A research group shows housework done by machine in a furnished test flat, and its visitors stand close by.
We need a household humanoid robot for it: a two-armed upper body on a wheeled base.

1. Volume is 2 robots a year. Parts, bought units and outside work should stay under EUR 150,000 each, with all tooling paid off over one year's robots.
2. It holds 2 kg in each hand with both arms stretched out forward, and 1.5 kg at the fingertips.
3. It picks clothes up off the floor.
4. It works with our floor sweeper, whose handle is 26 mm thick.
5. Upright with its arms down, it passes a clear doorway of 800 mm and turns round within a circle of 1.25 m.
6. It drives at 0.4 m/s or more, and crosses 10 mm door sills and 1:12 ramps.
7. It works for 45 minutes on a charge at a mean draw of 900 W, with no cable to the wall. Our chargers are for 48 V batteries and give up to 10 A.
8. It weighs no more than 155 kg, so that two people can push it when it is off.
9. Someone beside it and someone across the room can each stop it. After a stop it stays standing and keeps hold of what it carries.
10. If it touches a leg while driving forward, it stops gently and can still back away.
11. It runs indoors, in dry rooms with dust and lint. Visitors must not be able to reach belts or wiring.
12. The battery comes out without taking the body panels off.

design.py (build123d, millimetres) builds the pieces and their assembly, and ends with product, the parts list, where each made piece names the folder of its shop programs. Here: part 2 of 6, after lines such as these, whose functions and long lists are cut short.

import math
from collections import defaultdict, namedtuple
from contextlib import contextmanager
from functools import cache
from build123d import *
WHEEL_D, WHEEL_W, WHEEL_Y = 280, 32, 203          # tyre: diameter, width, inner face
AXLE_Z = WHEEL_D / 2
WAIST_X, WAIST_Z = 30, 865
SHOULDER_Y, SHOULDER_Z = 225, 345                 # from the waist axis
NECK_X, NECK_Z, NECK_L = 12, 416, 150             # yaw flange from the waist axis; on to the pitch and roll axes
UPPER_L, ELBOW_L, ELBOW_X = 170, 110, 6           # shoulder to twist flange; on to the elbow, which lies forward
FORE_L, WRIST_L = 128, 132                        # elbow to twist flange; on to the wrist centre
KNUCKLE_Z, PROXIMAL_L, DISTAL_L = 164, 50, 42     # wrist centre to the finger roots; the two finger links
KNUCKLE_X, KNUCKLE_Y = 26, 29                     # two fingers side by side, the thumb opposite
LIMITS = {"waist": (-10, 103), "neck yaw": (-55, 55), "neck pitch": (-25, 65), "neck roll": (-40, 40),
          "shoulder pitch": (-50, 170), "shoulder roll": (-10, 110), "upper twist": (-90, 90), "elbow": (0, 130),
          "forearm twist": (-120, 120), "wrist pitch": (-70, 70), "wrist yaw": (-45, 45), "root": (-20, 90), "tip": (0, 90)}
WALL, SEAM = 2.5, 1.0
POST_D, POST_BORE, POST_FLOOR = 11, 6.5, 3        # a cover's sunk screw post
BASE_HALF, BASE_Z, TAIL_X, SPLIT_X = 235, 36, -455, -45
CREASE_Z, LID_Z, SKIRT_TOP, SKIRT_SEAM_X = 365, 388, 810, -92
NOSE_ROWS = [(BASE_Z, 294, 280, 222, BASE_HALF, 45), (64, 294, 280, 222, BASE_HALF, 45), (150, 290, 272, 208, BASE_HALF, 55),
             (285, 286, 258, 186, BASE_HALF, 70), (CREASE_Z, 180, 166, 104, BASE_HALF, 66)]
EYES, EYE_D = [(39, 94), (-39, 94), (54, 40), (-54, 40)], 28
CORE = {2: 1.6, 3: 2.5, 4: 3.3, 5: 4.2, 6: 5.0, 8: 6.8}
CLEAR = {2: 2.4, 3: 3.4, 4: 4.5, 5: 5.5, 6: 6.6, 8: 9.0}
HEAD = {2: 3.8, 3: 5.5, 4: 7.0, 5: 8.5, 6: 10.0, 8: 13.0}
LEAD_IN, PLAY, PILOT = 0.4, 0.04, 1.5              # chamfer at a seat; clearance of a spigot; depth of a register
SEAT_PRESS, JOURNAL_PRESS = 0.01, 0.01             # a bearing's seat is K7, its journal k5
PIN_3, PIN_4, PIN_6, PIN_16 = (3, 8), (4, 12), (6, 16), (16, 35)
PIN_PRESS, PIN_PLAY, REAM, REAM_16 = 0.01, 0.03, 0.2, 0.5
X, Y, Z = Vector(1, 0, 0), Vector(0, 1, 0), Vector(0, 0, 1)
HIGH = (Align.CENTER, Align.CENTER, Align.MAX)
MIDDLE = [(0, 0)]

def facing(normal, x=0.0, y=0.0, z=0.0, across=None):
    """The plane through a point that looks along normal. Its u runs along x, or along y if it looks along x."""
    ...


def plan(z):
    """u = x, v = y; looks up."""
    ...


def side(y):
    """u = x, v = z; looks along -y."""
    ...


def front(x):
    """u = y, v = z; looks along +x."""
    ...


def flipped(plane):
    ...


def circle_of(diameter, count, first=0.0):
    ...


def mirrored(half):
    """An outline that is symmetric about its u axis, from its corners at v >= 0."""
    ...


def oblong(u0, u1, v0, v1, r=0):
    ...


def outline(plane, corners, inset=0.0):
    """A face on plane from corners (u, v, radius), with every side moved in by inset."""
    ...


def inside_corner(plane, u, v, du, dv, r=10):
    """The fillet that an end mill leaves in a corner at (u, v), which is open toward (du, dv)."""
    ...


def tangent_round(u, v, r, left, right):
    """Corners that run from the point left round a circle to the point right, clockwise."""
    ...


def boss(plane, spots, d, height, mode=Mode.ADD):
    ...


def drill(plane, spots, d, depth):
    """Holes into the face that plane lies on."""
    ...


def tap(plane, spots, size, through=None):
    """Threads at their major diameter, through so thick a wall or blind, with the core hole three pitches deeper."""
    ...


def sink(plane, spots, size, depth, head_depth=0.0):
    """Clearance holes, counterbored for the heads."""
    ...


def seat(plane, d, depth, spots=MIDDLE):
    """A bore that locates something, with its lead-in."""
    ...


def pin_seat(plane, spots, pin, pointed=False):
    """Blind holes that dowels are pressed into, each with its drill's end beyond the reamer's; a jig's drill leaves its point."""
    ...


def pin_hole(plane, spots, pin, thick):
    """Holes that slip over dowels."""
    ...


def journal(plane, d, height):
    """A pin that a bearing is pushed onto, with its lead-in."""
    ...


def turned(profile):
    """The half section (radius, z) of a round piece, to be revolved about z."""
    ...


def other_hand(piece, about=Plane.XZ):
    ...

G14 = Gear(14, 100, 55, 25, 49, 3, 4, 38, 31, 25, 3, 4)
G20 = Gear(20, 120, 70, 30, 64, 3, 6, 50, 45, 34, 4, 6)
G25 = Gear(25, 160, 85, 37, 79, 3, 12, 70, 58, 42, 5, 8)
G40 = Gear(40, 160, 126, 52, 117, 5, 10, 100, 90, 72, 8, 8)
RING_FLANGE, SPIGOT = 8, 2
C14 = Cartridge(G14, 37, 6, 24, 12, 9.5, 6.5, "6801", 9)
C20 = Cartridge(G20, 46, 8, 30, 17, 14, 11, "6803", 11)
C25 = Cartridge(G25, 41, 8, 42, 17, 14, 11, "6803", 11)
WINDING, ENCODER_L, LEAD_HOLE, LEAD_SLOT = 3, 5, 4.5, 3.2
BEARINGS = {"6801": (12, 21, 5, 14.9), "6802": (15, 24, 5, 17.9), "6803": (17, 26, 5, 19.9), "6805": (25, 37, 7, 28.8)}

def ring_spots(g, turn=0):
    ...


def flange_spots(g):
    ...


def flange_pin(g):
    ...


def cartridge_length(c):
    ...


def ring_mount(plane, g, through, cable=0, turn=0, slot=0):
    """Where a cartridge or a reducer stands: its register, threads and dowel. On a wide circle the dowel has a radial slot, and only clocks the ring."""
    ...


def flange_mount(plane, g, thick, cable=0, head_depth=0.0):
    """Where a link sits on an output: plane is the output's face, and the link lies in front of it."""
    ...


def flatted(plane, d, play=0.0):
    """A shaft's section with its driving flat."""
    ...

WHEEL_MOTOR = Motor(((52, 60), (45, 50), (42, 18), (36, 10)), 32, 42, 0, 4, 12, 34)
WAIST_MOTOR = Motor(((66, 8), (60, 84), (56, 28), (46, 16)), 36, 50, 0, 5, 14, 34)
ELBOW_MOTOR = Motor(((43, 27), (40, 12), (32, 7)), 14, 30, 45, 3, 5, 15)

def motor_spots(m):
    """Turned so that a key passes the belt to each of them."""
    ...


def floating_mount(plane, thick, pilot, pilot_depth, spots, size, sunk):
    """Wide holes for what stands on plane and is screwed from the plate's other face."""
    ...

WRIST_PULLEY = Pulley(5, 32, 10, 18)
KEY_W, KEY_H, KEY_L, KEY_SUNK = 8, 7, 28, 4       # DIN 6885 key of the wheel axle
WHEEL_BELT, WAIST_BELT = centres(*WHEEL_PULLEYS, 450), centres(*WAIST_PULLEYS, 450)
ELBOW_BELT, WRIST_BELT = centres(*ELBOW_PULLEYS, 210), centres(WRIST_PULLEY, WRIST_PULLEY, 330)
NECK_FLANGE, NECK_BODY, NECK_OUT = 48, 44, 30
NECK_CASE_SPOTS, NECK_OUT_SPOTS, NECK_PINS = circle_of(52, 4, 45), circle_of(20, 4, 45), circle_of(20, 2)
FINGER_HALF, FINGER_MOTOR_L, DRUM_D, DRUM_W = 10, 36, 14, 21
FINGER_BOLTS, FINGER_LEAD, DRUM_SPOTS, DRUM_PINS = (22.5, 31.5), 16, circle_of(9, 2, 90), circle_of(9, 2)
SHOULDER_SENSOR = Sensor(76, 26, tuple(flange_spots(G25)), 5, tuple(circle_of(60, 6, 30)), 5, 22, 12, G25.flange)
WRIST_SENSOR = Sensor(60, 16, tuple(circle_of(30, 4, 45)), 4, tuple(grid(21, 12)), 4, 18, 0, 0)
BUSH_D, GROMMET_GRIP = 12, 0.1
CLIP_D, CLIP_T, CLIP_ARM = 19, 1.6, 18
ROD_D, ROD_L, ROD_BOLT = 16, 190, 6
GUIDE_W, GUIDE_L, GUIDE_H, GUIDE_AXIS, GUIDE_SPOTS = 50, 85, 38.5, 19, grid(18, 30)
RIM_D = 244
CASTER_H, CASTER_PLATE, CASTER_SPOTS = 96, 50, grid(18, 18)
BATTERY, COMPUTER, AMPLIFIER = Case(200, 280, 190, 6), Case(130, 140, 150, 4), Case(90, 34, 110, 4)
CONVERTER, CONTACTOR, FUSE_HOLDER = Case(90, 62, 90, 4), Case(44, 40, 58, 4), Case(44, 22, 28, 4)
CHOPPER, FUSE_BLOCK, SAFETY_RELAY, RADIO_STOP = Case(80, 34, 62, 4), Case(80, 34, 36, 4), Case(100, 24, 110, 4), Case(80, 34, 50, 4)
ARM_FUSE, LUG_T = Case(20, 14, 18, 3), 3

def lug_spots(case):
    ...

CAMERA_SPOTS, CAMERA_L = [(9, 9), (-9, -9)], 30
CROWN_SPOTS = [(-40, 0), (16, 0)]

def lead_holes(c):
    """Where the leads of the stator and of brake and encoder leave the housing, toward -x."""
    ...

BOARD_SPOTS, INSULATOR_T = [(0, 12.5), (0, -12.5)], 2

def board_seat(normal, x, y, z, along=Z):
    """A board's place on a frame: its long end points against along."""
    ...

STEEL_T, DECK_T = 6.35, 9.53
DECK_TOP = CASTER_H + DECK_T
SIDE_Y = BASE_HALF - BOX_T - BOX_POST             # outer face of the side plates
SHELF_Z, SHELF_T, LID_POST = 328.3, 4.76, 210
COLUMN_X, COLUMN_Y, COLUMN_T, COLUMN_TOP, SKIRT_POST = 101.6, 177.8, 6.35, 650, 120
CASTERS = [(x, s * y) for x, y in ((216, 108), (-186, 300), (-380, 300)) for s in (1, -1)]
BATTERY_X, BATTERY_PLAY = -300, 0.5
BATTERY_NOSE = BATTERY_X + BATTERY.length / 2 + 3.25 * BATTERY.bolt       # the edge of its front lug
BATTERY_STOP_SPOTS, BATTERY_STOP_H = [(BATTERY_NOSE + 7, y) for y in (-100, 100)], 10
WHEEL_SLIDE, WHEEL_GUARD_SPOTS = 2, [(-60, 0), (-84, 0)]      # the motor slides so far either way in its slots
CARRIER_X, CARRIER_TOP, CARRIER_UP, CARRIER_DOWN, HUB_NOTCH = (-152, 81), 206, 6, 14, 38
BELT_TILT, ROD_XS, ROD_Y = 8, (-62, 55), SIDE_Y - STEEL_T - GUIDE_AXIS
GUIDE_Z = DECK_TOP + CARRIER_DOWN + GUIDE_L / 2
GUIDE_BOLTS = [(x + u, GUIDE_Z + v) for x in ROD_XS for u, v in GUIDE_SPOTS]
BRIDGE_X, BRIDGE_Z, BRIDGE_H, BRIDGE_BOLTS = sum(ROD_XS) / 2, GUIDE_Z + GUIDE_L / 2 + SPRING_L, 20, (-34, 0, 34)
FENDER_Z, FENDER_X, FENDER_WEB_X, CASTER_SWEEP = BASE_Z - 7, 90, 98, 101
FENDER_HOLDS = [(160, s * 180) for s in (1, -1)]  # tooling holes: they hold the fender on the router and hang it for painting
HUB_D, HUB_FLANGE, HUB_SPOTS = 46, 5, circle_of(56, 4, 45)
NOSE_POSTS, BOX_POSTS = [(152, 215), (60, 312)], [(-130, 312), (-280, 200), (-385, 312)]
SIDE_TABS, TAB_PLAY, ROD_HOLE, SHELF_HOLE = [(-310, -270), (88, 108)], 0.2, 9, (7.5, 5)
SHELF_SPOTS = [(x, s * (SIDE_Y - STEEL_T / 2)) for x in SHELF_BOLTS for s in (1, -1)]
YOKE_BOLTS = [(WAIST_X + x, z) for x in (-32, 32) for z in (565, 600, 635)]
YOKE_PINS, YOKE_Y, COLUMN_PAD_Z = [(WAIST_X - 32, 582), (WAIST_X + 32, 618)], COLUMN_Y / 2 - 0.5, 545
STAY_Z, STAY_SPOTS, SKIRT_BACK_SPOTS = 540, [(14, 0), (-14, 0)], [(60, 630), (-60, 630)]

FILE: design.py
@cache
def make_wheel_carrier():
    """Drawn flat, as the side plate is. The motor lies higher than the axle, and clears the deck when the wheel drops."""
    top, low, (back, nose) = plan(STEEL_T), GUIDE_Z - GUIDE_L / 2 + 2, CARRIER_X
    belt = Plane(Pos(0, AXLE_Z, STEEL_T) * Rot(0, 0, -BELT_TILT))
    with BuildPart() as carrier:
        extrude(outline(plan(0), [(back, low, 8), (nose, low, 6), (nose, CARRIER_TOP, 6), (-88, CARRIER_TOP, 6), (-104, 192, 10), (back, 192, 12)]), STEEL_T)
        boss(plan(0), [(0, AXLE_Z)], 2 * HUB_NOTCH - 6, STEEL_T)
        drill(top, [(0, AXLE_Z)], HUB_D + 0.4, STEEL_T)
        tap(top, [(u, AXLE_Z + v) for u, v in HUB_SPOTS], 5, STEEL_T)
        sink(top, GUIDE_BOLTS, 5, STEEL_T)
        with BuildSketch(belt.location * Pos(-WHEEL_BELT, 0)):
            SlotCenterToCenter(2 * WHEEL_SLIDE, WHEEL_MOTOR.pilot + 0.6)
            with Locations(*motor_spots(WHEEL_MOTOR)):
                SlotCenterToCenter(2 * WHEEL_SLIDE, CLEAR[WHEEL_MOTOR.bolt])
        extrude(amount=-STEEL_T, mode=Mode.SUBTRACT)
        tap(belt, WHEEL_GUARD_SPOTS, 3, STEEL_T)
    return carrier.part


@cache
def make_spring_bridge():
    """Holds the tops of a carrier's rods, and takes its springs. It lies against the side plate at y = 0."""
    half = ROD_XS[1] - BRIDGE_X
    with BuildPart() as bridge:
        extrude(outline(plan(0), [(-half - 16, 0), (-half - 16, -GUIDE_AXIS - 15, 12), (half + 16, -GUIDE_AXIS - 15, 12), (half + 16, 0)]), BRIDGE_H)
        seat(plan(BRIDGE_H), ROD_D + PLAY, BRIDGE_H, [(x, -GUIDE_AXIS) for x in (-half, half)])
        tap(facing(Y, z=BRIDGE_H / 2), [(x, 0) for x in BRIDGE_BOLTS], 5)
    return bridge.part


@cache
def make_fender():
    """The plate that carries the bumper, and takes a bump into the deck. The front casters swivel in it."""
    _, *row = NOSE_ROWS[0]
    with BuildPart() as fender:
        extrude(outline(plan(FENDER_Z), prow(*row, 0)), STEEL_T)
        extrude(outline(plan(FENDER_Z), mirrored([(400, 222), (140, 222, 12), (FENDER_X, 172, 12)])), STEEL_T, mode=Mode.INTERSECT)
        drill(plan(FENDER_Z + STEEL_T), CASTERS[:2], CASTER_SWEEP, STEEL_T)
        extrude(outline(plan(FENDER_Z), oblong(124, 256, -40, 40, 24)), STEEL_T, mode=Mode.SUBTRACT)
        drill(plan(FENDER_Z + STEEL_T), FENDER_HOLDS, CLEAR[6], STEEL_T)
        for plane in BUMPER_SEATS:
            tap(plane, MIDDLE, 3)
    return fender.part


@cache
def make_fender_web():
    with BuildPart() as web:
        extrude(outline(front(FENDER_WEB_X), oblong(-160, 160, FENDER_Z + STEEL_T, CASTER_H)), STEEL_T)
    return web.part


@cache
def make_battery_rail():
    """Guides the battery's side, which runs along y = 0; its rear end is a lead-in."""
    with BuildPart() as rail:
        extrude(outline(plan(0), [(-426, 8), (-400, 0), (-205, 0), (-205, 14), (-426, 14)]), STEEL_T)
    return rail.part


@cache
def make_battery_stop():
    """The battery's front lug slides under its lip; two screws at the rear hold it there."""
    x, lip, top = BATTERY_NOSE + BATTERY_PLAY, DECK_TOP + LUG_T + 0.3, DECK_TOP + BATTERY_STOP_H
    with BuildPart() as stop:
        extrude(outline(side(0), [(x, DECK_TOP), (x + 14, DECK_TOP), (x + 14, top), (x - 9, top), (x - 9, lip), (x, lip)]), 112, both=True)
        sink(plan(top), BATTERY_STOP_SPOTS, 5, BATTERY_STOP_H)
    return stop.part


GUSSET_L, GUSSET_H = 108, 70


@cache
def make_gusset():
    """Braces the outrigger of a side caster."""
    with BuildPart() as gusset:
        extrude(outline(plan(0), [(0, 0), (GUSSET_L, 0), (GUSSET_L, 12, 6), (72, GUSSET_H, 8), (0, GUSSET_H)]), STEEL_T)
    return gusset.part


@cache
def make_column():
    """Its top is ground parallel on both sides and dowelled, which puts the waist's two bearings in line."""
    with BuildPart() as column:
        for t, mode in ((0, Mode.ADD), (COLUMN_T, Mode.SUBTRACT)):
            section = oblong(WAIST_X - COLUMN_X / 2, WAIST_X + COLUMN_X / 2, -COLUMN_Y / 2, COLUMN_Y / 2, 2 * COLUMN_T)
            extrude(outline(plan(DECK_TOP), section, t), COLUMN_TOP - DECK_TOP, mode=mode)
        for s in (1, -1):
            extrude(outline(front(WAIST_X), oblong(s * YOKE_Y, s * COLUMN_Y, COLUMN_PAD_Z, COLUMN_TOP)), COLUMN_X, both=True, mode=Mode.SUBTRACT)
        for y in (-COLUMN_Y / 2, COLUMN_Y / 2 - COLUMN_T):
            tap(side(y), YOKE_BOLTS, 6, COLUMN_T)
            drill(side(y), YOKE_PINS, PIN_6[0] - PIN_PRESS, COLUMN_T)
        tap(facing(X, WAIST_X + COLUMN_X / 2, 0, STAY_Z), STAY_SPOTS, 4, COLUMN_T)
        tap(front(WAIST_X - COLUMN_X / 2 + COLUMN_T), SKIRT_BACK_SPOTS, 4, COLUMN_T)
    return column.part


SHELF_UNITS = [(piece, case, Pos(x, y, SHELF_Z + SHELF_T) * Rot(0, 0, turn)) for piece, case, x, y, turn in (
    ("Computer", COMPUTER, -305, 76, 0), ("Computer", COMPUTER, -305, -76, 0), ("Servo amplifier", AMPLIFIER, -145, 118, 0),
    ("Servo amplifier", AMPLIFIER, -145, -118, 0), ("Servo amplifier", AMPLIFIER, -145, 72, 0), ("Converter", CONVERTER, -145, -58, 0),
    ("Contactor", CONTACTOR, -168, 12, 0), ("Fuse holder", FUSE_HOLDER, -88, 28, 0), ("Fuse block", FUSE_BLOCK, -58, 100, 90),
    ("Brake chopper", CHOPPER, -58, -100, 90), ("Contactor", CONTACTOR, -107, 159, 0), ("Charge fuse holder", FUSE_HOLDER, -107, -159, 0),
    ("Safety relay", SAFETY_RELAY, -297, 172, 0), ("Radio stop", RADIO_STOP, -297, -172, 0))]
LID_POSTS = [(x, y) for x in (-375, -150) for y in (-178, 178)]
STOP_BOARD_SEAT = board_seat(Z, -70, -8, SHELF_Z + SHELF_T, X)
SHELF_SLOT = (-222, -206, -140, 140, 6)           # the battery's and the rear panel's cables come up here, through a liner


@cache
def make_shelf():
    top = plan(SHELF_Z + SHELF_T)
    with BuildPart() as shelf:
        extrude(outline(plan(SHELF_Z), oblong(-400, -34, -190, 190, 10)), SHELF_T)
        with BuildSketch(top), Locations(*SHELF_SPOTS):
            SlotOverall(*SHELF_HOLE, rotation=90)
        extrude(amount=-SHELF_T, mode=Mode.SUBTRACT)
        for _, case, where in SHELF_UNITS:
            tap(Plane(where), lug_spots(case), case.bolt, SHELF_T)
        tap(top, LID_POSTS, 4, SHELF_T)
        tap(STOP_BOARD_SEAT, BOARD_SPOTS, 3, SHELF_T)
        extrude(outline(plan(SHELF_Z), oblong(*SHELF_SLOT)), SHELF_T, mode=Mode.SUBTRACT)
    return shelf.part


# The wheel's parts are drawn along z, from the side plate's outer face outward.
HUB_L, COLLAR_TOP, PULLEY_TOP, AXLE_D = 54, 11, 27, 25
SPACER_L, SPACER_PLAY = HUB_L - 2 * BEARINGS["6805"][2], 0.2      # the spacer is so much longer than the housing between its shoulders
WHEEL_WEB, WHEEL_FACE = 45, WHEEL_Y + WHEEL_W - SIDE_Y


def axle_housing_section():
    _, outside, width, _ = BEARINGS["6805"]
    r, top, end, e = (outside - SEAT_PRESS) / 2, HUB_FLANGE, HUB_FLANGE - HUB_L, LEAD_IN
    return [(r + e, top), (33 - e, top), (33, top - e), (33, 0), (HUB_D / 2, 0), (HUB_D / 2, end + 1), (HUB_D / 2 - 1, end), (r + e, end), (r, end + e),
            (r, end + width + SPACER_PLAY), (r - 1.5, end + width + SPACER_PLAY), (r - 1.5, top - width), (r, top - width), (r, top - e)]


@cache
def make_axle_housing():
    with BuildPart() as housing:
        revolve(turned(axle_housing_section()), Axis.Z)
        sink(plan(HUB_FLANGE), HUB_SPOTS, 5, HUB_FLANGE)
    return housing.part


@cache
def make_axle_spacer():
    """Between the inner rings: the axle's end screw clamps them against the collar through it, and not through the balls."""
    with BuildPart() as spacer:
        revolve(turned(axle_spacer_section()), Axis.Z)
    return spacer.part


def axle_spacer_section():
    bore, r, e = AXLE_D / 2 + 0.1, BEARINGS["6805"][3] / 2, 0.3
    return [(bore + e, SPACER_L), (r, SPACER_L), (r, 0), (bore + e, 0), (bore, e), (bore, SPACER_L - e)]


AXLE_ENDS, KEY_Z = (HUB_FLANGE - HUB_L + 0.3, WHEEL_WEB - 0.5), 28


def axle_section():
    r, (low, high), e = (AXLE_D + JOURNAL_PRESS) / 2, AXLE_ENDS, 0.5
    return [(0, high), (r - e, high), (r, high - e), (r, COLLAR_TOP), (r + 1.8, COLLAR_TOP), (r + 1.8, HUB_FLANGE), (r, HUB_FLANGE), (r, low + e), (r - e, low), (0, low)]


@cache
def make_axle():
    with BuildPart() as axle:
        revolve(turned(axle_section()), Axis.Z)
        with BuildSketch(facing(X, AXLE_D / 2 - KEY_SUNK, 0, KEY_Z, Z)):
            SlotOverall(KEY_L, KEY_W)
        extrude(amount=KEY_H, mode=Mode.SUBTRACT)
        tap(plan(AXLE_ENDS[1]), MIDDLE, 8)
        tap(flipped(plan(AXLE_ENDS[0])), MIDDLE, 8)
    return axle.part


@cache
def make_wheel_belt_guard():
    """A lid over both pulleys, open toward the side plate by less than a finger."""
    low, top = 7, WHEEL_Y - SIDE_Y - 1.5
    with BuildPart() as guard:
        for t, mode in ((0, Mode.ADD), (WALL, Mode.SUBTRACT)):
            with BuildSketch(plan(low)):
                Circle(53 - t)
                with Locations((-WHEEL_BELT, 0)):
                    Circle(23.5 - t)
                make_hull()
            extrude(amount=top - low - t, mode=mode)
        boss(plan(0), WHEEL_GUARD_SPOTS, POST_D, top)
        drill(plan(top), MIDDLE, 52, WALL)
        drill(plan(top), WHEEL_GUARD_SPOTS, CLEAR[3], top)
        drill(plan(top), WHEEL_GUARD_SPOTS, POST_BORE, top - POST_FLOOR)
    return guard.part


DISC_SPOTS = circle_of(RIM_D - 9, 3, 90)


def wheel_section():
    bore, rim, e = (AXLE_D + PLAY) / 2, RIM_D / 2, 0.5
    return [(rim - 9, WHEEL_FACE), (rim - e, WHEEL_FACE), (rim, WHEEL_FACE - e), (rim, WHEEL_WEB - 7), (24, WHEEL_WEB - 7), (22, PULLEY_TOP),
            (bore + e, PULLEY_TOP), (bore, PULLEY_TOP + e), (bore, WHEEL_WEB), (rim - 9, WHEEL_WEB)]


@cache
def make_wheel():
    with BuildPart() as wheel:
        revolve(turned(wheel_section()), Axis.Z)
        extrude(outline(plan(PULLEY_TOP), oblong(0, AXLE_D / 2 + 3.3, -KEY_W / 2, KEY_W / 2)), WHEEL_WEB - PULLEY_TOP, mode=Mode.SUBTRACT)
        drill(plan(WHEEL_WEB), circle_of(144, 6), 50, 7)
        tap(plan(WHEEL_FACE), DISC_SPOTS, 3)
    return wheel.part


# ================================================================ waist and torso
YOKE_T, YOKE_R = 12.7, 64
FLOAT = (YOKE_T - BEARINGS["6805"][2]) / 2         # the right bearing finds its own place in its bore, whatever the tube's width
WAIST_OUT_Y, SPINE_Y, SPINE_T = YOKE_Y - G40.length, 46, 10      # the reducer's output face; the trunnion's
SPINE_STEP = (57, 78)                             # here the left spine plate steps in, round the reducer
# The waist's hard stop: two dowels, opposite each other, meet the ends of two arc slots together. They take the peak torque as a couple,
# which spares the bearing between them: 6.1 kN each, with 100 MPa of bending in the dowel and 95 at its hole's edge.
WAIST_DOG_R, WAIST_DOG_W, WAIST_DOG_SUNK, OVERRUN = 33, 16.6, 23, 4      # overrun: degrees past either limit at a stop
SPINE_X, SPINE_TOP, WEB_T = (-50, 36), NECK_Z - 16, 6
HIP_POSTS = [(-32, 826), (-32, 894)]
WEB_BOLTS, WEB_PINS, WEB_POSTS, WEB_BOARDS = (130, 290), (142, 278), ((30, 150), (38, 250)), (186, 226, 266)
DECK_BOLTS = (-20, 28)
HIP_SEATS = [facing(Y, x, YOKE_Y + YOKE_T, z) for x, z in HIP_POSTS]
YOKE_BACK = -44
HIP_BACK_SEATS = [facing(-X, YOKE_BACK, s * (YOKE_Y + YOKE_T / 2), HIP_POSTS[1][1]) for s in (1, -1)]
BELLY_SEATS, CHEST_SEATS = ([facing(way, x, s * y, z) for way, x in ((X, SPINE_X[1] + WEB_T), (-X, SPINE_X[0] - WEB_T)) for s in (1, -1)] for y, z in WEB_POSTS)
NAPE_SEATS = [facing(-X, -28, y, SPINE_TOP + 4) for y in (-31, 31)]
GUARD_SEATS = [facing(Y, WAIST_X, YOKE_Y + YOKE_T, z) for z in (765, 796)]
CLIP_SEAT = facing(-Y, WAIST_X + CLIP_ARM, -YOKE_Y - YOKE_T, 684)
WAIST_AXIS = facing(-Y, WAIST_X, WAIST_OUT_Y, WAIST_Z)
WAIST_MOTOR_SEAT = facing(Y, WAIST_X, YOKE_Y, WAIST_Z - WAIST_BELT)


@cache
def yoke_blank():
    with BuildPart() as yoke:
        left, right = WAIST_X - 44, WAIST_X + 44
        corners = [(left, 550, 8), (left, 780, 30), (YOKE_BACK, 812, 10), (YOKE_BACK, 906, 10), (WAIST_X - 28, WAIST_Z + YOKE_R, 30), (WAIST_X + YOKE_R, WAIST_Z + YOKE_R, YOKE_R),
                   (WAIST_X + YOKE_R, 836, 30), (right - 9, 808, 12), (right, 750, 30), (right, 550, 8)]
        extrude(outline(side(YOKE_Y + YOKE_T), corners), YOKE_T)
        extrude(outline(side(YOKE_Y + YOKE_T), oblong(WAIST_X - 18, WAIST_X + 18, 568, 672, 12)), YOKE_T, mode=Mode.SUBTRACT)
        sink(side(YOKE_Y), YOKE_BOLTS, 6, YOKE_T)
        pin_hole(side(YOKE_Y), YOKE_PINS, PIN_6, YOKE_T)
        for plane in HIP_SEATS + HIP_BACK_SEATS[:1]:
            tap(plane, MIDDLE, 3)
    return yoke.part


@cache
def make_yoke_plate_left():
    with BuildPart() as yoke:
        add(yoke_blank())
        ring_mount(WAIST_AXIS.offset(-G40.length), G40, YOKE_T, 30, slot=2)
        floating_mount(flipped(WAIST_MOTOR_SEAT), YOKE_T, WAIST_MOTOR.pilot, YOKE_T, motor_spots(WAIST_MOTOR), WAIST_MOTOR.bolt, WAIST_MOTOR.bolt)
        for plane in GUARD_SEATS:
            tap(plane, MIDDLE, 3)
    return yoke.part


def bearing_seat(plane, number, thick):
    """A seat with a lip that touches the outer ring only."""
    _, outside, width, _ = BEARINGS[number]
    seat(plane, outside - SEAT_PRESS, width)
    drill(plane, MIDDLE, outside - 2.6, thick)


@cache
def make_yoke_plate_right():
    with BuildPart() as yoke:
        add(other_hand(yoke_blank()))
        seat(facing(Y, WAIST_X, -YOKE_Y, WAIST_Z), BEARINGS["6805"][1] + PLAY, YOKE_T)
        tap(CLIP_SEAT, MIDDLE, 4, YOKE_T)
        sweep_angle = LIMITS["waist"][1] - LIMITS["waist"][0] + 2 * OVERRUN
        with BuildSketch(facing(-Y, WAIST_X, -YOKE_Y, WAIST_Z)):
            for middle in (90, 270):
                with BuildLine(mode=Mode.PRIVATE):
                    way = CenterArc((0, 0), WAIST_DOG_R, middle - sweep_angle / 2, sweep_angle)
                SlotArc(way, WAIST_DOG_W)
        extrude(amount=YOKE_T, mode=Mode.SUBTRACT)
        extrude(outline(side(-YOKE_Y), oblong(WAIST_X - 24, WAIST_X + 24, 696, 810, 14)), YOKE_T, mode=Mode.SUBTRACT)
    return yoke.part


TRUNNION_L, WAIST_DOGS = YOKE_Y - 1 - SPINE_Y, circle_of(2 * WAIST_DOG_R, 2, 90 + sum(LIMITS["waist"]) / 2)


def trunnion_section():
    """Along z from the spine plate's face."""
    shoulder, e, r, rim = YOKE_Y + FLOAT - SPINE_Y, LEAD_IN, (BEARINGS["6805"][0] + JOURNAL_PRESS) / 2, G40.flange / 2
    end = shoulder + BEARINGS["6805"][2]
    return [(9, end), (r - e, end), (r, end - e), (r, shoulder), (14.3, shoulder), (14.3, TRUNNION_L), (rim - e, TRUNNION_L), (rim, TRUNNION_L - e), (rim, e), (rim - e, 0), (9, 0)]


@cache
def make_waist_trunnion():
    with BuildPart() as trunnion:
        revolve(turned(trunnion_section()), Axis.Z)
        tap(flipped(plan(0)), [(u, -v) for u, v in flange_spots(G40)[::2]], G40.flange_bolt)
        pin_seat(flipped(plan(0)), flange_pin(G40), PIN_6, True)
        drill(plan(TRUNNION_L), WAIST_DOGS, PIN_16[0] - PIN_PRESS, WAIST_DOG_SUNK)
        drill(plan(TRUNNION_L), WAIST_DOGS, PIN_16[0] - REAM_16, WAIST_DOG_SUNK + 1)
        with Locations(plan(TRUNNION_L - WAIST_DOG_SUNK - 1)), Locations(*WAIST_DOGS):
            Cone(0, (PIN_16[0] - REAM_16) / 2, 2.8, align=HIGH, mode=Mode.SUBTRACT)
    return trunnion.part


SPINE_FACE, SPINE_HUB_R = SPINE_Y + PILOT, 50


@cache
def spine_blank():
    """As it lies on the left."""
    (back, nose), r = SPINE_X, SPINE_HUB_R
    with BuildPart() as spine:
        corners = [(back, -r, r - 0.1), (r, -r, r), (r, 20, 30), (nose, 42, 30), (nose, 304, 10), (45, 324, 30), (45, 366, 30), (nose, 386, 10),
                   (nose, SPINE_TOP, 3), (-28, SPINE_TOP, 3), (back, 372, 20)]
        extrude(outline(side(SPINE_FACE), corners), SPINE_T)
        for low, high in ((92, 170), (186, 292)):
            extrude(outline(side(SPINE_FACE), oblong(back + 20, nose - 20, low, high, 12)), SPINE_T, mode=Mode.SUBTRACT)
        middle = SPINE_FACE - SPINE_T / 2
        for way, x in ((X, nose), (-X, back)):
            for z in WEB_BOLTS:
                tap(facing(way, x, middle, z), MIDDLE, 4)
            for z in WEB_PINS:
                pin_seat(facing(way, x, middle, z), MIDDLE, PIN_4, True)
        tap(plan(SPINE_TOP), [(x, middle) for x in DECK_BOLTS], 4)
    return spine.part


@cache
def make_spine_left():
    (back, nose), r, (low, high) = SPINE_X, SPINE_HUB_R, SPINE_STEP
    with BuildPart() as spine:
        add(spine_blank())
        split(bisect_by=plan(low))
        hub = [(back, -r, r - 0.1), (r, -r, r), (r, 20, 30), (nose, 42, 30), (nose, high), (back, high)]
        extrude(outline(side(WAIST_OUT_Y + PILOT), hub), SPINE_T)
        extrude(outline(side(SPINE_FACE), oblong(back, nose, low, high)), SPINE_Y - WAIST_OUT_Y + 1)
        flange_mount(facing(-Y, y=WAIST_OUT_Y), G40, SPINE_T - PILOT, 22)
        ring_mount(facing(Y, 0, SPINE_FACE, SHOULDER_Z), G25, SPINE_T, 16)
    return spine.part


@cache
def make_spine_right():
    with BuildPart() as spine:
        add(other_hand(spine_blank()))
        flange_mount(facing(Y, y=-SPINE_Y), G40, SPINE_T - PILOT, 22)
        ring_mount(facing(-Y, 0, -SPINE_FACE, SHOULDER_Z), G25, SPINE_T, 16)
    return spine.part


WEB_SPOTS, WEB_PIN_SPOTS = ([(s * (SPINE_FACE - SPINE_T / 2), z) for z in heights for s in (1, -1)] for heights in (WEB_BOLTS, WEB_PINS))
WEB_BOARD_SEATS = [board_seat(X, WEB_T, 12, z, Y) for z in WEB_BOARDS]


@cache
def make_torso_web():
    with BuildPart() as web:
        extrude(outline(front(0), oblong(-SPINE_FACE, SPINE_FACE, WEB_BOLTS[0] - 8, WEB_BOLTS[1] + 8, 4)), WEB_T)
        sink(front(WEB_T), WEB_SPOTS, 4, WEB_T)
        pin_hole(front(WEB_T), WEB_PIN_SPOTS, PIN_4, WEB_T)
        tap(front(WEB_T), [(s * y, z) for y, z in WEB_POSTS for s in (1, -1)], 3, WEB_T)
        for plane in WEB_BOARD_SEATS:
            tap(plane, BOARD_SPOTS, 3, WEB_T)
        extrude(outline(front(0), oblong(-18, 18, 136, 162, 8)), WEB_T, mode=Mode.SUBTRACT)
    return web.part


NECK_SLOT = (-23, -13, -12.6, 12.6, 4.5)          # the cables' way up the neck
NECK_DECK_SPOTS = [(x, s * (SPINE_FACE - SPINE_T / 2)) for x in DECK_BOLTS for s in (1, -1)]


def actuator_mount(plane, thick):
    """plane is the neck actuator's output face; the plate lies behind its flange."""
    seat(plane.offset(-8), NECK_BODY + 2 * PLAY, thick)
    tap(plane.offset(-8), NECK_CASE_SPOTS, 3, thick)


@cache
def make_neck_deck():
    with BuildPart() as deck:
        extrude(outline(plan(SPINE_TOP), oblong(-28, 42, -SPINE_FACE, SPINE_FACE, 5)), 8)
        sink(plan(SPINE_TOP + 8), NECK_DECK_SPOTS, 4, 8, 4)
        actuator_mount(facing(Z, NECK_X, 0, NECK_Z), 8)
        for plane in NAPE_SEATS:
            tap(plane, MIDDLE, 3)
        extrude(outline(plan(SPINE_TOP), oblong(*NECK_SLOT)), 8, mode=Mode.SUBTRACT)
    return deck.part


# ================================================================ neck and head frames
PITCH_FACE, ROLL_FACE = facing(Y, y=30), facing(X, -54)
NECK_SEATS = [facing(s * X, s * 18, 18, z) for s in (1, -1) for z in (36, 84)]
FRAME_X, FRAME_HALF, HEAD_SHELF_Z, CAMERA_X = -62, 72, 60, 80
HEAD_SHELF_HALF = 28
HEAD_SEATS = [facing(Y, -20, HEAD_SHELF_HALF, HEAD_SHELF_Z + 3), facing(Y, FRAME_X - 4, FRAME_HALF, -30)]       # on the shelf, and on the frame
HEAD_SHELF_SPOTS = [(y, HEAD_SHELF_Z + 3) for y in (-22, 22)]
CAMERA_SEATS = [facing(X, CAMERA_X + 5, y, z) for y, z in EYES]


@cache
def make_neck_bracket():
    with BuildPart() as bracket:
        extrude(outline(plan(0), [(-18, 22), (-18, -16, 12), (18, -16, 12), (18, 22)]), 8)
        round_top = tangent_round(0, NECK_L, 30.5, (-18, NECK_L - 50), (18, NECK_L - 50))
        extrude(outline(side(22), [(-18, 0), (*round_top[0], 20), *round_top[1:3], (*round_top[3], 20), (18, 0)]), 8)
        sink(plan(8), NECK_OUT_SPOTS, 3, 8)
        pin_hole(plan(8), NECK_PINS, PIN_3, 8)
        actuator_mount(facing(Y, 0, 30, NECK_L), 8)
        for plane in NECK_SEATS:
            tap(plane, MIDDLE, 3)
    return bracket.part


@cache
def make_neck_gimbal():
    with BuildPart() as gimbal:
        extrude(outline(side(36), [(-54, -16), (16, -16, 16), (16, 16, 16), (-54, 16)]), 6)
        extrude(outline(front(-54), [(36, -16), (36, 16), (-16, 16, 16), (-16, -16, 16)]), 6)
        for face in (PITCH_FACE, ROLL_FACE):
            sink(face.offset(6), NECK_OUT_SPOTS, 3, 6)
            pin_hole(face.offset(6), NECK_PINS, PIN_3, 6)
    return gimbal.part


@cache
def make_head_frame():
    h = FRAME_HALF
    with BuildPart() as frame:
        half = [(h, 92, 5), (h, -38, 5), (52, -38, 5), (46, -14, 10), (34, -14, 6), (26, -29, 8)]
        extrude(outline(front(FRAME_X - 8), [*half, *((-y, *rest) for y, *rest in reversed(half))]), 8)
        for s in (1, -1):
            extrude(outline(front(FRAME_X - 8), oblong(s * 35, s * 57, 4, 80, 7)), 8, mode=Mode.SUBTRACT)
        actuator_mount(ROLL_FACE, 8)
        sink(front(FRAME_X), HEAD_SHELF_SPOTS, 3, 8)
        for plane in HEAD_SEATS[1:] + other_side(HEAD_SEATS[1:]):
            tap(plane, MIDDLE, 3)
    return frame.part


@cache
def make_head_shelf():
    with BuildPart() as shelf:
        extrude(outline(plan(HEAD_SHELF_Z), oblong(FRAME_X, CAMERA_X, -HEAD_SHELF_HALF, HEAD_SHELF_HALF)), 6)
        extrude(outline(plan(HEAD_SHELF_Z), oblong(36, 66, -16, 16, 6)), 6, mode=Mode.SUBTRACT)
        sink(plan(HEAD_SHELF_Z + 6), CROWN_SPOTS, 3, 6)
        tap(front(CAMERA_X), HEAD_SHELF_SPOTS, 3)
        tap(facing(-X, FRAME_X, across=-Y), HEAD_SHELF_SPOTS, 3)
        for plane in HEAD_SEATS[:1] + other_side(HEAD_SEATS[:1]):
            tap(plane, MIDDLE, 3)
    return shelf.part


@cache
def make_camera_plate():
    with BuildPart() as plate:
        extrude(outline(front(CAMERA_X), [(-70, 24, 6), (70, 24, 6), (70, 56, 10), (55, 110, 6), (-55, 110, 6), (-70, 56, 10)]), 5)
        extrude(outline(front(CAMERA_X), oblong(-30, 30, 32, 52, 6)), 5, mode=Mode.SUBTRACT)
        sink(front(CAMERA_X + 5), HEAD_SHELF_SPOTS, 3, 5)
        for plane in CAMERA_SEATS:
            sink(plane, CAMERA_SPOTS, 2, 5)
            drill(plane, MIDDLE, 9, 5)
    return plate.part


# ================================================================ frames of the arm
CHEEK_T, FOOT_T, JOURNAL_D, COLLAR_D = 6, 10, 15 + JOURNAL_PRESS, 18
LEADS_AT = {"shoulder pitch": 0, "shoulder roll": 0, "upper twist": 60, "forearm twist": 0, "wrist hub": -22, "wrist yaw": -90}   # how each motor housing is turned
# Shoulder, drawn for the left side about the point where pitch and roll cross.
SHOULDER_FOOT = SPINE_FACE + cartridge_length(C25) + SHOULDER_SENSOR.length - SHOULDER_Y
ROLL_OUT, SHOULDER_CHEEK_X, SHOULDER_HALF, SHOULDER_CHEEK_HALF = facing(X, 26), 49, 22, 26
ROLL_BACK = ROLL_OUT.offset(-cartridge_length(C25))
# Hard stops: a screw's head on the moving link meets one of two lugs on a ring under the reducer's screws.
# The head's size, radius and bearing on its link; on the reducer, the height of its seat, the bearing between the lugs and
# a lug's arc. The shoulder's tall lugs run together into one wall.
Stop = namedtuple("Stop", "piece gear joint dog radius bearing seat middle lug")
SHOULDER_STOP = Stop("Shoulder stop", G25, "shoulder pitch", 5, 47.5, 180, SHOULDER_SENSOR.length, 300, 70)
TWIST_STOP = Stop("Twist stop", G20, "upper twist", 4, 33, 0, -PILOT, 180, 38)
STOP_T = 5                                        # the ring's thickness


def dog_spot(stop):
    return circle_of(2 * stop.radius, 1, stop.bearing)


@cache
def make_stop_ring(stop):
    g, (low, high), half_head = stop.gear, LIMITS[stop.joint], HEAD[stop.dog] / 2
    span = 360 - (high - low) - 2 * (OVERRUN + math.degrees(math.asin(half_head / stop.radius)))
    inner, outer, foot = stop.radius - stop.dog + 1, stop.radius + stop.dog - 2, RING_FLANGE - g.length
    with BuildPart() as ring:
        for start in (-span / 2, span / 2 - stop.lug):
            revolve(Rot(0, 0, stop.middle + start) * turned(oblong(inner, outer, foot, stop.seat - 1)), Axis.Z, stop.lug)
        boss(plan(foot), MIDDLE, 2 * outer, STOP_T)
        drill(plan(foot + STOP_T), MIDDLE, g.pcd - HEAD[g.bolt], STOP_T)
        sink(plan(foot + STOP_T), ring_spots(g), g.bolt, STOP_T)
    return ring.part


# Two screws hold a cheek on, and two dowels far apart take its share of the torque.
SHOULDER_CHEEK_SPOTS, SHOULDER_CHEEK_PINS = ([(SHOULDER_FOOT + FOOT_T / 2, z) for z in (-apart, apart)] for apart in (9, 20))
SHOULDER_SEATS = [facing(way, x, -y, z) for way, x, y in ((-X, ROLL_BACK.origin.X - 7, 48), (X, SHOULDER_CHEEK_X + CHEEK_T, 27)) for z in (-12, 12)]


@cache
def make_shoulder_fork():
    back, h, foot = ROLL_BACK.origin.X - 7, SHOULDER_HALF, SHOULDER_FOOT
    with BuildPart() as fork:
        extrude(outline(side(foot + FOOT_T), mirrored([(SHOULDER_CHEEK_X, SHOULDER_CHEEK_HALF), (22, 38, 12), (-22, 38, 12), (back + 7, h, 12), (back, h)])), FOOT_T)
        extrude(inside_corner(plan(0), back + 7, foot + FOOT_T, 1, 1), h, both=True)
        head = tangent_round(0, 0, G25.d / 2 + 0.5, (-46, h), (-46, -h))
        extrude(outline(front(back), [(foot, h), (*head[0], 16), *head[1:3], (*head[3], 16), (foot, -h)]), 7)
        ring_mount(ROLL_BACK, G25, 7, 16)
        seat(side(foot), SHOULDER_SENSOR.pilot + PLAY, FOOT_T)
        sink(facing(Y, y=foot + FOOT_T), SHOULDER_SENSOR.outer, SHOULDER_SENSOR.outer_bolt, FOOT_T)
        tap(front(SHOULDER_CHEEK_X), SHOULDER_CHEEK_SPOTS, 4)
        pin_seat(front(SHOULDER_CHEEK_X), SHOULDER_CHEEK_PINS, PIN_4)
        tap(side(foot), dog_spot(SHOULDER_STOP), SHOULDER_STOP.dog, 2 * FOOT_T)
        for plane in SHOULDER_SEATS[:2]:
            tap(plane, MIDDLE, 3, 7)
    return fork.part


@cache
def make_shoulder_cheek():
    h, x = SHOULDER_CHEEK_HALF, SHOULDER_CHEEK_X
    with BuildPart() as cheek:
        extrude(outline(front(x), [(SHOULDER_FOOT, h, 3), *tangent_round(0, 0, 17, (-46, h), (-46, -h)), (SHOULDER_FOOT, -h, 3)]), CHEEK_T)
        bearing_seat(facing(-X, x), "6802", CHEEK_T)
        sink(front(x + CHEEK_T), SHOULDER_CHEEK_SPOTS, 4, CHEEK_T)
        pin_hole(front(x + CHEEK_T), SHOULDER_CHEEK_PINS, PIN_4, CHEEK_T)
        for plane in SHOULDER_SEATS[2:]:
            tap(plane, MIDDLE, 3, CHEEK_T)
    return cheek.part


# Upper arm: from the roll output down to the back of the twist cartridge.
HUB_T, UPPER_HALF = 9, 35
UPPER_FOOT = cartridge_length(C20) - UPPER_L
UPPER_SEATS = [facing(s * Y, x, s * UPPER_HALF, UPPER_FOOT + FOOT_T / 2) for s in (1, -1) for x in (-8, 8)]
UPPER_BOARD = board_seat(-X, -UPPER_HALF, 0, UPPER_FOOT + FOOT_T / 2)
ARM_FUSE_SEAT = facing(-X, ROLL_OUT.origin.X - PILOT, 0, -66)


def trunnion(plane, collar):
    boss(plane, MIDDLE, COLLAR_D, collar)
    journal(plane.offset(collar), JOURNAL_D, BEARINGS["6802"][2])


@cache
def make_upper_arm_bracket():
    h, x = UPPER_HALF, ROLL_OUT.origin.X
    with BuildPart() as bracket:
        extrude(outline(plan(UPPER_FOOT), mirrored([(h, 20), (22, h, 4), (-22, h, 4), (-h, 22, 4)])), FOOT_T)
        head = tangent_round(0, 0, 32, (-20, -37), (20, -37))
        extrude(outline(front(x - PILOT), [(-20, UPPER_FOOT), (*head[0], 12), *head[1:3], (*head[3], 12), (20, UPPER_FOOT)]), HUB_T + PILOT)
        trunnion(ROLL_OUT.offset(HUB_T), SHOULDER_CHEEK_X - x - HUB_T)
        flange_mount(ROLL_OUT, G25, HUB_T)
        ring_mount(facing(-Z, z=UPPER_FOOT), G20, FOOT_T, 16, LEADS_AT["upper twist"])
        under_hub = [(u, v) for u, v in ring_spots(G20) if u > x]
        drill(facing(-Z, z=UPPER_FOOT), under_hub, G20.bolt, FOOT_T + 1)
        drill(facing(-Z, z=UPPER_FOOT), under_hub, CORE[G20.bolt], FOOT_T + 2.5)
        for plane in UPPER_SEATS:
            tap(plane, MIDDLE, 3)
        tap(UPPER_BOARD, BOARD_SPOTS, 3)
        tap(ARM_FUSE_SEAT, lug_spots(ARM_FUSE), ARM_FUSE.bolt, HUB_T + PILOT)
    return bracket.part


# Elbow fork: from the twist output down to the elbow, with the motor lying parallel to its axis.
FORK_FOOT, ELBOW_Y, ELBOW_BACK, ELBOW_NOSE = FOOT_T - PILOT, 24, -35, 31
ELBOW_OUT = facing(-Y, ELBOW_X, ELBOW_Y - G20.length, -ELBOW_L)
ELBOW_MOTOR_SEAT = facing(Y, ELBOW_X - 15, ELBOW_Y, round(math.sqrt(ELBOW_BELT ** 2 - 15 ** 2), 1) - ELBOW_L)
ELBOW_CHEEK_SPOTS, ELBOW_CHEEK_PINS = ([(x, PILOT - FOOT_T / 2) for x in (-apart, apart)] for apart in (14, 25))
ELBOW_POSTS = [(19, -22), (-24, -80)]
ELBOW_SEATS = [facing(Y, x, ELBOW_Y + CHEEK_T, z) for x, z in ELBOW_POSTS]
ELBOW_BOARD = board_seat(-X, ELBOW_BACK, 0, PILOT - FOOT_T / 2)
TWIST_BOARD = board_seat(-Y, -3, -ELBOW_Y - CHEEK_T, -32)         # drives the forearm's twist

def elbow_cheek_outline(r, waist_z):
    head = tangent_round(ELBOW_X, -ELBOW_L, r, (17, waist_z), (ELBOW_BACK, -80))
    return [(ELBOW_BACK, PILOT), (ELBOW_NOSE, PILOT), (ELBOW_NOSE, -22, 10), (17, -54, 10), (*head[0], 8), *head[1:3], (*head[3], 20)]


@cache
def make_elbow_fork():
    outer = ELBOW_Y + CHEEK_T
    with BuildPart() as fork:
        tab = [(ELBOW_NOSE, -14, 10), (TWIST_STOP.radius + 5, -5, 5), (TWIST_STOP.radius + 5, 5, 5), (ELBOW_NOSE, 14, 10)]
        extrude(outline(plan(-FORK_FOOT), [(ELBOW_BACK, -ELBOW_Y), (ELBOW_NOSE, -ELBOW_Y), *tab, (ELBOW_NOSE, outer), (ELBOW_BACK, outer)]), FOOT_T)
        extrude(outline(side(outer), elbow_cheek_outline(G20.d / 2 + 1, -70)), CHEEK_T)
        flange_mount(facing(-Z), G20, FORK_FOOT, BUSH_D)
        ring_mount(ELBOW_OUT.offset(-G20.length), G20, CHEEK_T, 20)
        floating_mount(flipped(ELBOW_MOTOR_SEAT), CHEEK_T, ELBOW_MOTOR.pilot, CHEEK_T, motor_spots(ELBOW_MOTOR), ELBOW_MOTOR.bolt, 3)
        tap(side(-ELBOW_Y), ELBOW_CHEEK_SPOTS, 4)
        pin_seat(side(-ELBOW_Y), ELBOW_CHEEK_PINS, PIN_4)
        tap(side(ELBOW_Y), ELBOW_POSTS, 3, CHEEK_T)
        tap(ELBOW_BOARD, BOARD_SPOTS, 3)
        tap(plan(PILOT), dog_spot(TWIST_STOP), TWIST_STOP.dog, FOOT_T)
    return fork.part


@cache
def make_elbow_cheek():
    outer = side(-ELBOW_Y - CHEEK_T)
    with BuildPart() as cheek:
        extrude(outline(side(-ELBOW_Y), elbow_cheek_outline(18, -89)), CHEEK_T)
        drill(outer, [(-8, -50)], 32, CHEEK_T)
        bearing_seat(facing(Y, ELBOW_X, -ELBOW_Y, -ELBOW_L), "6802", CHEEK_T)
        sink(outer, ELBOW_CHEEK_SPOTS, 4, CHEEK_T)
        pin_hole(outer, ELBOW_CHEEK_PINS, PIN_4, CHEEK_T)
        tap(outer, ELBOW_POSTS, 3, CHEEK_T)
        tap(TWIST_BOARD, BOARD_SPOTS, 3, CHEEK_T)
    return cheek.part


# Forearm: from the elbow's output down to the back of the twist cartridge.
FORE_OUT, FORE_HALF = facing(-Y, y=ELBOW_OUT.origin.Y), 29
FORE_FOOT = cartridge_length(C14) - FORE_L
FOREARM_SEATS = [facing(Y, x - ELBOW_X, FORE_HALF, FORE_FOOT + FOOT_T / 2) for x in (-7, 7)]


@cache
def make_forearm_bracket():
    y, top = FORE_OUT.origin.Y, FORE_FOOT + FOOT_T
    back, nose = -ELBOW_X - FORE_HALF - 1, G14.d / 2 - ELBOW_X - 0.5
    with BuildPart() as bracket:
        extrude(outline(plan(FORE_FOOT), [(back, -FORE_HALF, 12), (nose, -FORE_HALF, 8), (nose, FORE_HALF, 8), (back, FORE_HALF, 12)]), FOOT_T)
        cheek = [(-25, FORE_FOOT), (-25, 25, 25), (25, 25, 24.9), (25, -14, 20), (16, -30, 20), (16, FORE_FOOT)]
        extrude(outline(side(y + PILOT), cheek), HUB_T + PILOT)
        extrude(outline(side(y + PILOT), oblong(-17, 5, top, -27, 6)), HUB_T + PILOT, mode=Mode.SUBTRACT)      # the cable's window
        trunnion(FORE_OUT.offset(HUB_T), ELBOW_Y + y - HUB_T)
        flange_mount(FORE_OUT, G20, HUB_T)
        ring_mount(facing(-Z, -ELBOW_X, 0, FORE_FOOT), G14, FOOT_T, BUSH_D)
        for plane in FOREARM_SEATS:
            tap(plane, MIDDLE, 3)
            tap(facing(-Y, plane.origin.X, -FORE_HALF, plane.origin.Z), MIDDLE, 3)
    return bracket.part


# Wrist fork: carries the pitch cartridge, whose belt runs down to the cross.
WRIST_Y, BELT_Y, WRIST_CHEEK_Y, WRIST_FOOT_X = 38, 33, 44, 28
WRIST_SLOT = (-13, 4.5, -4.5, 4.5, 4.4)           # the cable's way out of the twist cartridge
WRIST_OUT = facing(Y, 0, cartridge_length(C14) - WRIST_Y, WRIST_BELT - WRIST_L)
# The cheek's dowels line its bearing up, and take the twist's torque: 570 N each at its peak.
WRIST_CHEEK_SPOTS, WRIST_CHEEK_PINS = ([(x, PILOT - FOOT_T / 2) for x in (-apart, apart)] for apart in (6, 13))
WRIST_CHEEK_HALF = 17
WRIST_SEATS = [facing(X, WRIST_FOOT_X, y, PILOT - FOOT_T / 2) for y in (-23, 23)]
WRIST_BOARDS = [board_seat(s * X, s * WRIST_FOOT_X, 0, PILOT - FOOT_T / 2) for s in (1, -1)]


@cache
def make_wrist_fork():
    x, z = WRIST_FOOT_X, WRIST_BELT - WRIST_L
    with BuildPart() as fork:
        half = [(WRIST_CHEEK_HALF, WRIST_CHEEK_Y), (x, 29, 3), (x, -29, 3), (20, -WRIST_Y, 6), (20, -WRIST_Y - 7)]
        extrude(outline(plan(-FORK_FOOT), [*half, *((-u, *rest) for u, *rest in reversed(half))]), FOOT_T)
        half = [(20, PILOT), (20, -21, 14), (x, z + 14, 20), (x, z - 14, 20), (18, z - 34, 20), (17, -WRIST_L - 17, 16.9)]
        extrude(outline(side(-WRIST_Y), [*half, *((-u, *rest) for u, *rest in reversed(half))]), 7)
        extrude(inside_corner(front(0), -WRIST_Y, -FORK_FOOT, 1, -1), 20, both=True)
        flange_mount(facing(-Z), G14, FORK_FOOT)
        extrude(outline(plan(-FORK_FOOT), oblong(*WRIST_SLOT)), FOOT_T, mode=Mode.SUBTRACT)
        floating_mount(WRIST_OUT.offset(-cartridge_length(C14)), 7, G14.spigot, SPIGOT + 0.5, ring_spots(G14, LEADS_AT["wrist hub"]), G14.bolt, 3)
        bearing_seat(facing(Y, 0, -WRIST_Y, -WRIST_L), "6802", 7)
        tap(facing(Y, y=WRIST_CHEEK_Y, across=-X), WRIST_CHEEK_SPOTS, 3)
        pin_seat(facing(Y, y=WRIST_CHEEK_Y, across=-X), WRIST_CHEEK_PINS, PIN_4)
        for plane in WRIST_BOARDS:
            tap(plane, BOARD_SPOTS + [(0, -23), (0, 23)], 3)
    return fork.part


@cache
def make_wrist_cheek():
    outer, h = facing(Y, y=WRIST_CHEEK_Y + CHEEK_T, across=-X), WRIST_CHEEK_HALF
    with BuildPart() as cheek:
        extrude(outline(side(WRIST_CHEEK_Y + CHEEK_T), [(-h, -FORK_FOOT), (-h, PILOT, 2), (h, PILOT, 2), (h, -FORK_FOOT), *tangent_round(0, -WRIST_L, 17, (13, -60), (-13, -60))]), CHEEK_T)
        bearing_seat(facing(-Y, 0, WRIST_CHEEK_Y, -WRIST_L), "6802", CHEEK_T)
        sink(outer, WRIST_CHEEK_SPOTS, 3, CHEEK_T, 3)
        pin_hole(outer, WRIST_CHEEK_PINS, PIN_4, CHEEK_T)
    return cheek.part


PULLEY_HUB_T = 5


@cache
def make_pulley_hub():
    """Along z from the pitch cartridge's output."""
    start = BELT_Y - WRIST_OUT.origin.Y
    with BuildPart() as hub:
        boss(plan(-PILOT), MIDDLE, G14.flange + 5, PULLEY_HUB_T + PILOT)
        boss(plan(0), MIDDLE, WRIST_PULLEY.bore, start)
        extrude(flatted(plan(start), WRIST_PULLEY.bore), WRIST_PULLEY.width)
        flange_mount(plan(0), G14, PULLEY_HUB_T)
    return hub.part


YAW_OUT, CROSS_X, CROSS_HALF, CROSS_TOP = facing(X, 33), (-37, 22), 32, 31
CROSS_SLOT_X, CROSS_SLOT_W = YAW_OUT.origin.X + lead_holes(C14)[1].origin.Z - 4, 8        # the cartridge slides in with its leads in this slot


@cache
def make_wrist_cross():
    back = YAW_OUT.offset(-cartridge_length(C14))
    with BuildPart() as cross:
        extrude(outline(front(CROSS_X[0]), octagon(CROSS_HALF, CROSS_TOP, 15, 6)), CROSS_X[1] - CROSS_X[0])
        trunnion(side(-CROSS_HALF), WRIST_Y - CROSS_HALF)
        boss(facing(Y, y=CROSS_HALF), MIDDLE, COLLAR_D + 4, BELT_Y - CROSS_HALF)
        extrude(flatted(facing(Y, y=BELT_Y), WRIST_PULLEY.bore), WRIST_CHEEK_Y - BELT_Y)
        journal(facing(Y, y=WRIST_CHEEK_Y), JOURNAL_D, BEARINGS["6802"][2])
        drill(front(CROSS_X[1]), MIDDLE, G14.d + 1, CROSS_X[1] - back.origin.X)
        ring_mount(back, G14, back.origin.X - CROSS_X[0], 10, LEADS_AT["wrist yaw"])
        extrude(outline(plan(CROSS_TOP), oblong(CROSS_SLOT_X, CROSS_X[1] + 10, -CROSS_SLOT_W / 2, CROSS_SLOT_W / 2, 3.9)), -6, mode=Mode.SUBTRACT)
    return cross.part


# Hand: bracket on the yaw output, force sensor, palm and fingers.
HAND_FOOT, HAND_CHEEK_T, PALM_Z, PALM_PLATE_T = -70, 5.5, 146, 2.28
PALM_TOP, PALM_X, PALM_HALF = HAND_FOOT - WRIST_SENSOR.length, KNUCKLE_X - FINGER_HALF, KNUCKLE_Y + FINGER_HALF
HAND_SEATS = [facing(X, 30, y, PALM_TOP - 4) for y in (-24, 24)]
PALM_BOARDS = [board_seat(s * Y, 0, s * PALM_HALF, -112, -Z) for s in (1, -1)]
PALM_PLATE_SPOTS = [(10, -15), (10, 15)]
PALM_SUNK = 3                                     # depth of the heads of the screws that hold the fingers' root motors
FINGERS = [("index", KNUCKLE_X, KNUCKLE_Y, 0), ("middle", KNUCKLE_X, -KNUCKLE_Y, 0), ("thumb", -KNUCKLE_X, 0, 180)]
FINGER_KINDS = {"index": "Finger", "middle": "Finger", "thumb": "Thumb"}
FINGER_LEADS = [(math.copysign(49, x), y) for _, x, y, _ in FINGERS]


def octagon(half_x, half_y, cut, r=8):
    return mirrored([(half_x, half_y - cut, r), (half_x - cut, half_y, r), (cut - half_x, half_y, r), (-half_x, half_y - cut, r)])


@cache
def make_hand_bracket():
    x = YAW_OUT.origin.X
    with BuildPart() as bracket:
        extrude(outline(plan(HAND_FOOT), mirrored([(x + HAND_CHEEK_T, 24), (-27, 24, 14)])), FOOT_T)
        extrude(outline(front(x - PILOT), [(-24, HAND_FOOT), *tangent_round(0, 0, 19, (-24, HAND_FOOT + FOOT_T), (24, HAND_FOOT + FOOT_T)), (24, HAND_FOOT)]), HAND_CHEEK_T + PILOT)
        flange_mount(YAW_OUT, G14, HAND_CHEEK_T, head_depth=2)
        seat(facing(-Z, z=HAND_FOOT), WRIST_SENSOR.pilot + PLAY, FOOT_T)
        tap(facing(-Z, z=HAND_FOOT), WRIST_SENSOR.inner, WRIST_SENSOR.inner_bolt, FOOT_T)
    return bracket.part


@cache
def make_palm():
    with BuildPart() as palm:
        extrude(outline(plan(PALM_TOP - 8), oblong(-30, 30, -PALM_HALF, PALM_HALF)), 8)
        extrude(outline(plan(-PALM_Z), oblong(-PALM_X, PALM_X, -PALM_HALF, PALM_HALF)), PALM_Z + PALM_TOP)
        extrude(outline(front(0), oblong(-PALM_HALF + 7, PALM_HALF - 7, -126, PALM_TOP - 10, 7)), PALM_X, both=True, mode=Mode.SUBTRACT)
        seat(plan(PALM_TOP), WRIST_SENSOR.pilot + PLAY, 2.5)
        sink(plan(PALM_TOP), WRIST_SENSOR.outer, WRIST_SENSOR.outer_bolt, 8)
        for _, x, y, _ in FINGERS:
            s = -math.copysign(1, x)
            for z in FINGER_BOLTS:
                sink(facing(s * X, s * PALM_X, y, z - KNUCKLE_Z), MIDDLE, 3, 2 * PALM_X, PALM_SUNK)
        for s in (1, -1):
            tap(facing(s * X, s * 30, 0, PALM_TOP - 4), [(plane.origin.Y, 0) for plane in HAND_SEATS], 3)
        for plane in PALM_BOARDS:
            tap(plane, BOARD_SPOTS, 3, 7)
        tap(facing(-Z, z=-PALM_Z), PALM_PLATE_SPOTS, 3)
    return palm.part


@cache
def make_palm_plate():
    low = plan(-PALM_Z - PALM_PLATE_T)
    with BuildPart() as plate:
        extrude(outline(low, octagon(62, 58, 22)), PALM_PLATE_T)
        for _, x, y, _ in FINGERS:
            extrude(outline(low, oblong(x - 11 - 5 * (x < 0), x + 11 + 5 * (x > 0), y - 11, y + 11, 1.5)), PALM_PLATE_T, mode=Mode.SUBTRACT)
        drill(plan(-PALM_Z), FINGER_LEADS, LEAD_HOLE, PALM_PLATE_T)
        sink(plan(-PALM_Z), PALM_PLATE_SPOTS, 3, PALM_PLATE_T)
    return plate.part


# Finger links hang along -z from their axis, and close toward -x.
LINK_HALF, LINK_BACK, TIP_L, PAD_T, PAD_L = 14, 14, 13, 2, 15
PADS = {"proximal": -25, "distal": -21}
FORK_PLAY, LINK_SUNK = 0.3, 1.8                   # a fork is so much wider than its drum; depth of a screw's head


def link_fork(corners):
    """Two screws draw one cheek onto the drum, and two dowels drive it, each with 333 N at the thumb's peak. A third carries the other cheek."""
    extrude(outline(side(DRUM_W / 2 + FORK_PLAY), corners), DRUM_W + FORK_PLAY, mode=Mode.SUBTRACT)
    sink(side(-LINK_HALF), DRUM_SPOTS, 2, LINK_HALF, LINK_SUNK)
    drill(side(-LINK_HALF), DRUM_PINS, PIN_3[0] - PIN_PRESS, LINK_HALF)
    drill(facing(Y, y=LINK_HALF), MIDDLE, PIN_3[0] - PIN_PRESS, LINK_HALF)


@cache
def make_proximal_finger_link():
    h, end = FINGER_HALF, FINGER_HALF + 1.5 - PROXIMAL_L
    with BuildPart() as link:
        extrude(outline(side(0), [(-h, end), (LINK_BACK, end, 2), (LINK_BACK, -10, 6), (h, 0, 12), (h, h, h - 2), (-h, h, h - 1)]), LINK_HALF, both=True)
        link_fork([(-20, -60), (h, -60), (h, -13), (20, -13), (20, 20), (-20, 20)])
        sink(front(LINK_BACK), [(0, z - PROXIMAL_L) for z in (*FINGER_BOLTS, FINGER_LEAD)], 3, LINK_BACK - h)
    return link.part


@cache
def make_distal_finger_link():
    h, end = FINGER_HALF, TIP_L - DISTAL_L
    with BuildPart() as link:
        extrude(outline(side(0), [(-h, end), (5, end), (h, -12, 10), (h, h, h - 0.1), (-h, h, h - 0.1)]), LINK_HALF, both=True)
        link_fork(oblong(-20, 20, -h - 1.5, 20))
    return link.part


@cache
def make_finger_tip():
    """Its base lies on z = 0; it tapers upward."""
    with BuildPart() as tip:
        loft([outline(plan(0), oblong(-7.5, 7.5, -13.5, 13.5, 4)), outline(plan(TIP_L), oblong(-7, 2.5, -8.5, 8.5, 4))], ruled=True)
        fillet(tip.edges().group_by(Axis.Z)[-1], 3)
    return tip.part


@cache
def make_finger_pad():
    with BuildPart() as pad:
        extrude(outline(plan(0), oblong(-PAD_L / 2, PAD_L / 2, -LINK_HALF + 0.5, LINK_HALF - 0.5, 2)), PAD_T)
    return pad.part


# ================================================================ covers of the base
def prow(middle, cheek, corner, half, r, rear):
    """The plan of nose and skirt: a shallow ridge, two cheeks and round corners."""
    return mirrored([(middle, 0, 120), (cheek, half * 0.45, 220), (corner, half, r), (rear, half)])


@cache
def nose_form(t):
    with BuildPart() as form:
        rows = [(z - (t if z == BASE_Z else 0.8 * t if z > 200 else 0), row, 1.0 if z < CREASE_Z else 1.1) for z, *row in NOSE_ROWS]
        loft([outline(plan(z), prow(*row, SPLIT_X - 3 * t), t * more) for z, row, more in rows], ruled=True)
    return form.part


def cover_post(plane, form, d=14):
    with BuildPart() as post:
        boss(plane, MIDDLE, d, 150)
        add(form, mode=Mode.INTERSECT)
    return post.part


def leaning(bearing, tilt, x, y, z):
    """A plane that looks outward on that bearing from straight ahead, and so many degrees upward."""
    return Plane(Pos(x, y, z) * Rot(0, 0, bearing) * Rot(0, -tilt, 0) * front(0).location)


NOSE_SONARS = [leaning(0, 26, 274, 0, 281), leaning(33, 0, 222, 166, 250), leaning(90, 0, -6, BASE_HALF, 322)]
SONAR_PAD = (9, 16)
SONAR_SEATS = [*NOSE_SONARS, leaning(-33, 0, 222, -166, 250), leaning(-90, 0, -6, -BASE_HALF, 322), *(leaning(90 * s, 0, -186, s * BASE_HALF, 315) for s in (1, -1))]


def bumper_seat(s, y):
    """A place on the fender's edge, on the ridge's flank or on the cheek."""
    _, middle, cheek, corner, half, _ = NOSE_ROWS[0]
    (x0, y0), (x1, y1) = ((middle, 0), (cheek, 0.45 * half)) if y < 0.45 * half else ((cheek, 0.45 * half), (corner, half))
    return leaning(s * math.degrees(math.atan2(x0 - x1, y1 - y0)), 0, x0 + (x1 - x0) * (y - y0) / (y1 - y0), s * y, FENDER_Z + STEEL_T / 2)


BUMPER_SEATS = [bumper_seat(s, y) for y in (52, 202) for s in (1, -1)]

NOSE_SEATS = [facing(s * Y, x, s * SIDE_Y, z) for s in (1, -1) for x, z in NOSE_POSTS]
SILL, SILL_T = [(130, BASE_Z), (184, BASE_Z), (184, 84, 6), (164, 84, 8), (164, 180, 14), (130, 180)], 2.5
FLANK_SCREWS = (-20, 60)                          # along the skirt's foot
NOSE_JOINT_X, NOSE_JOINT_Y = 108, 98              # six bonded sections, each small enough for the printer
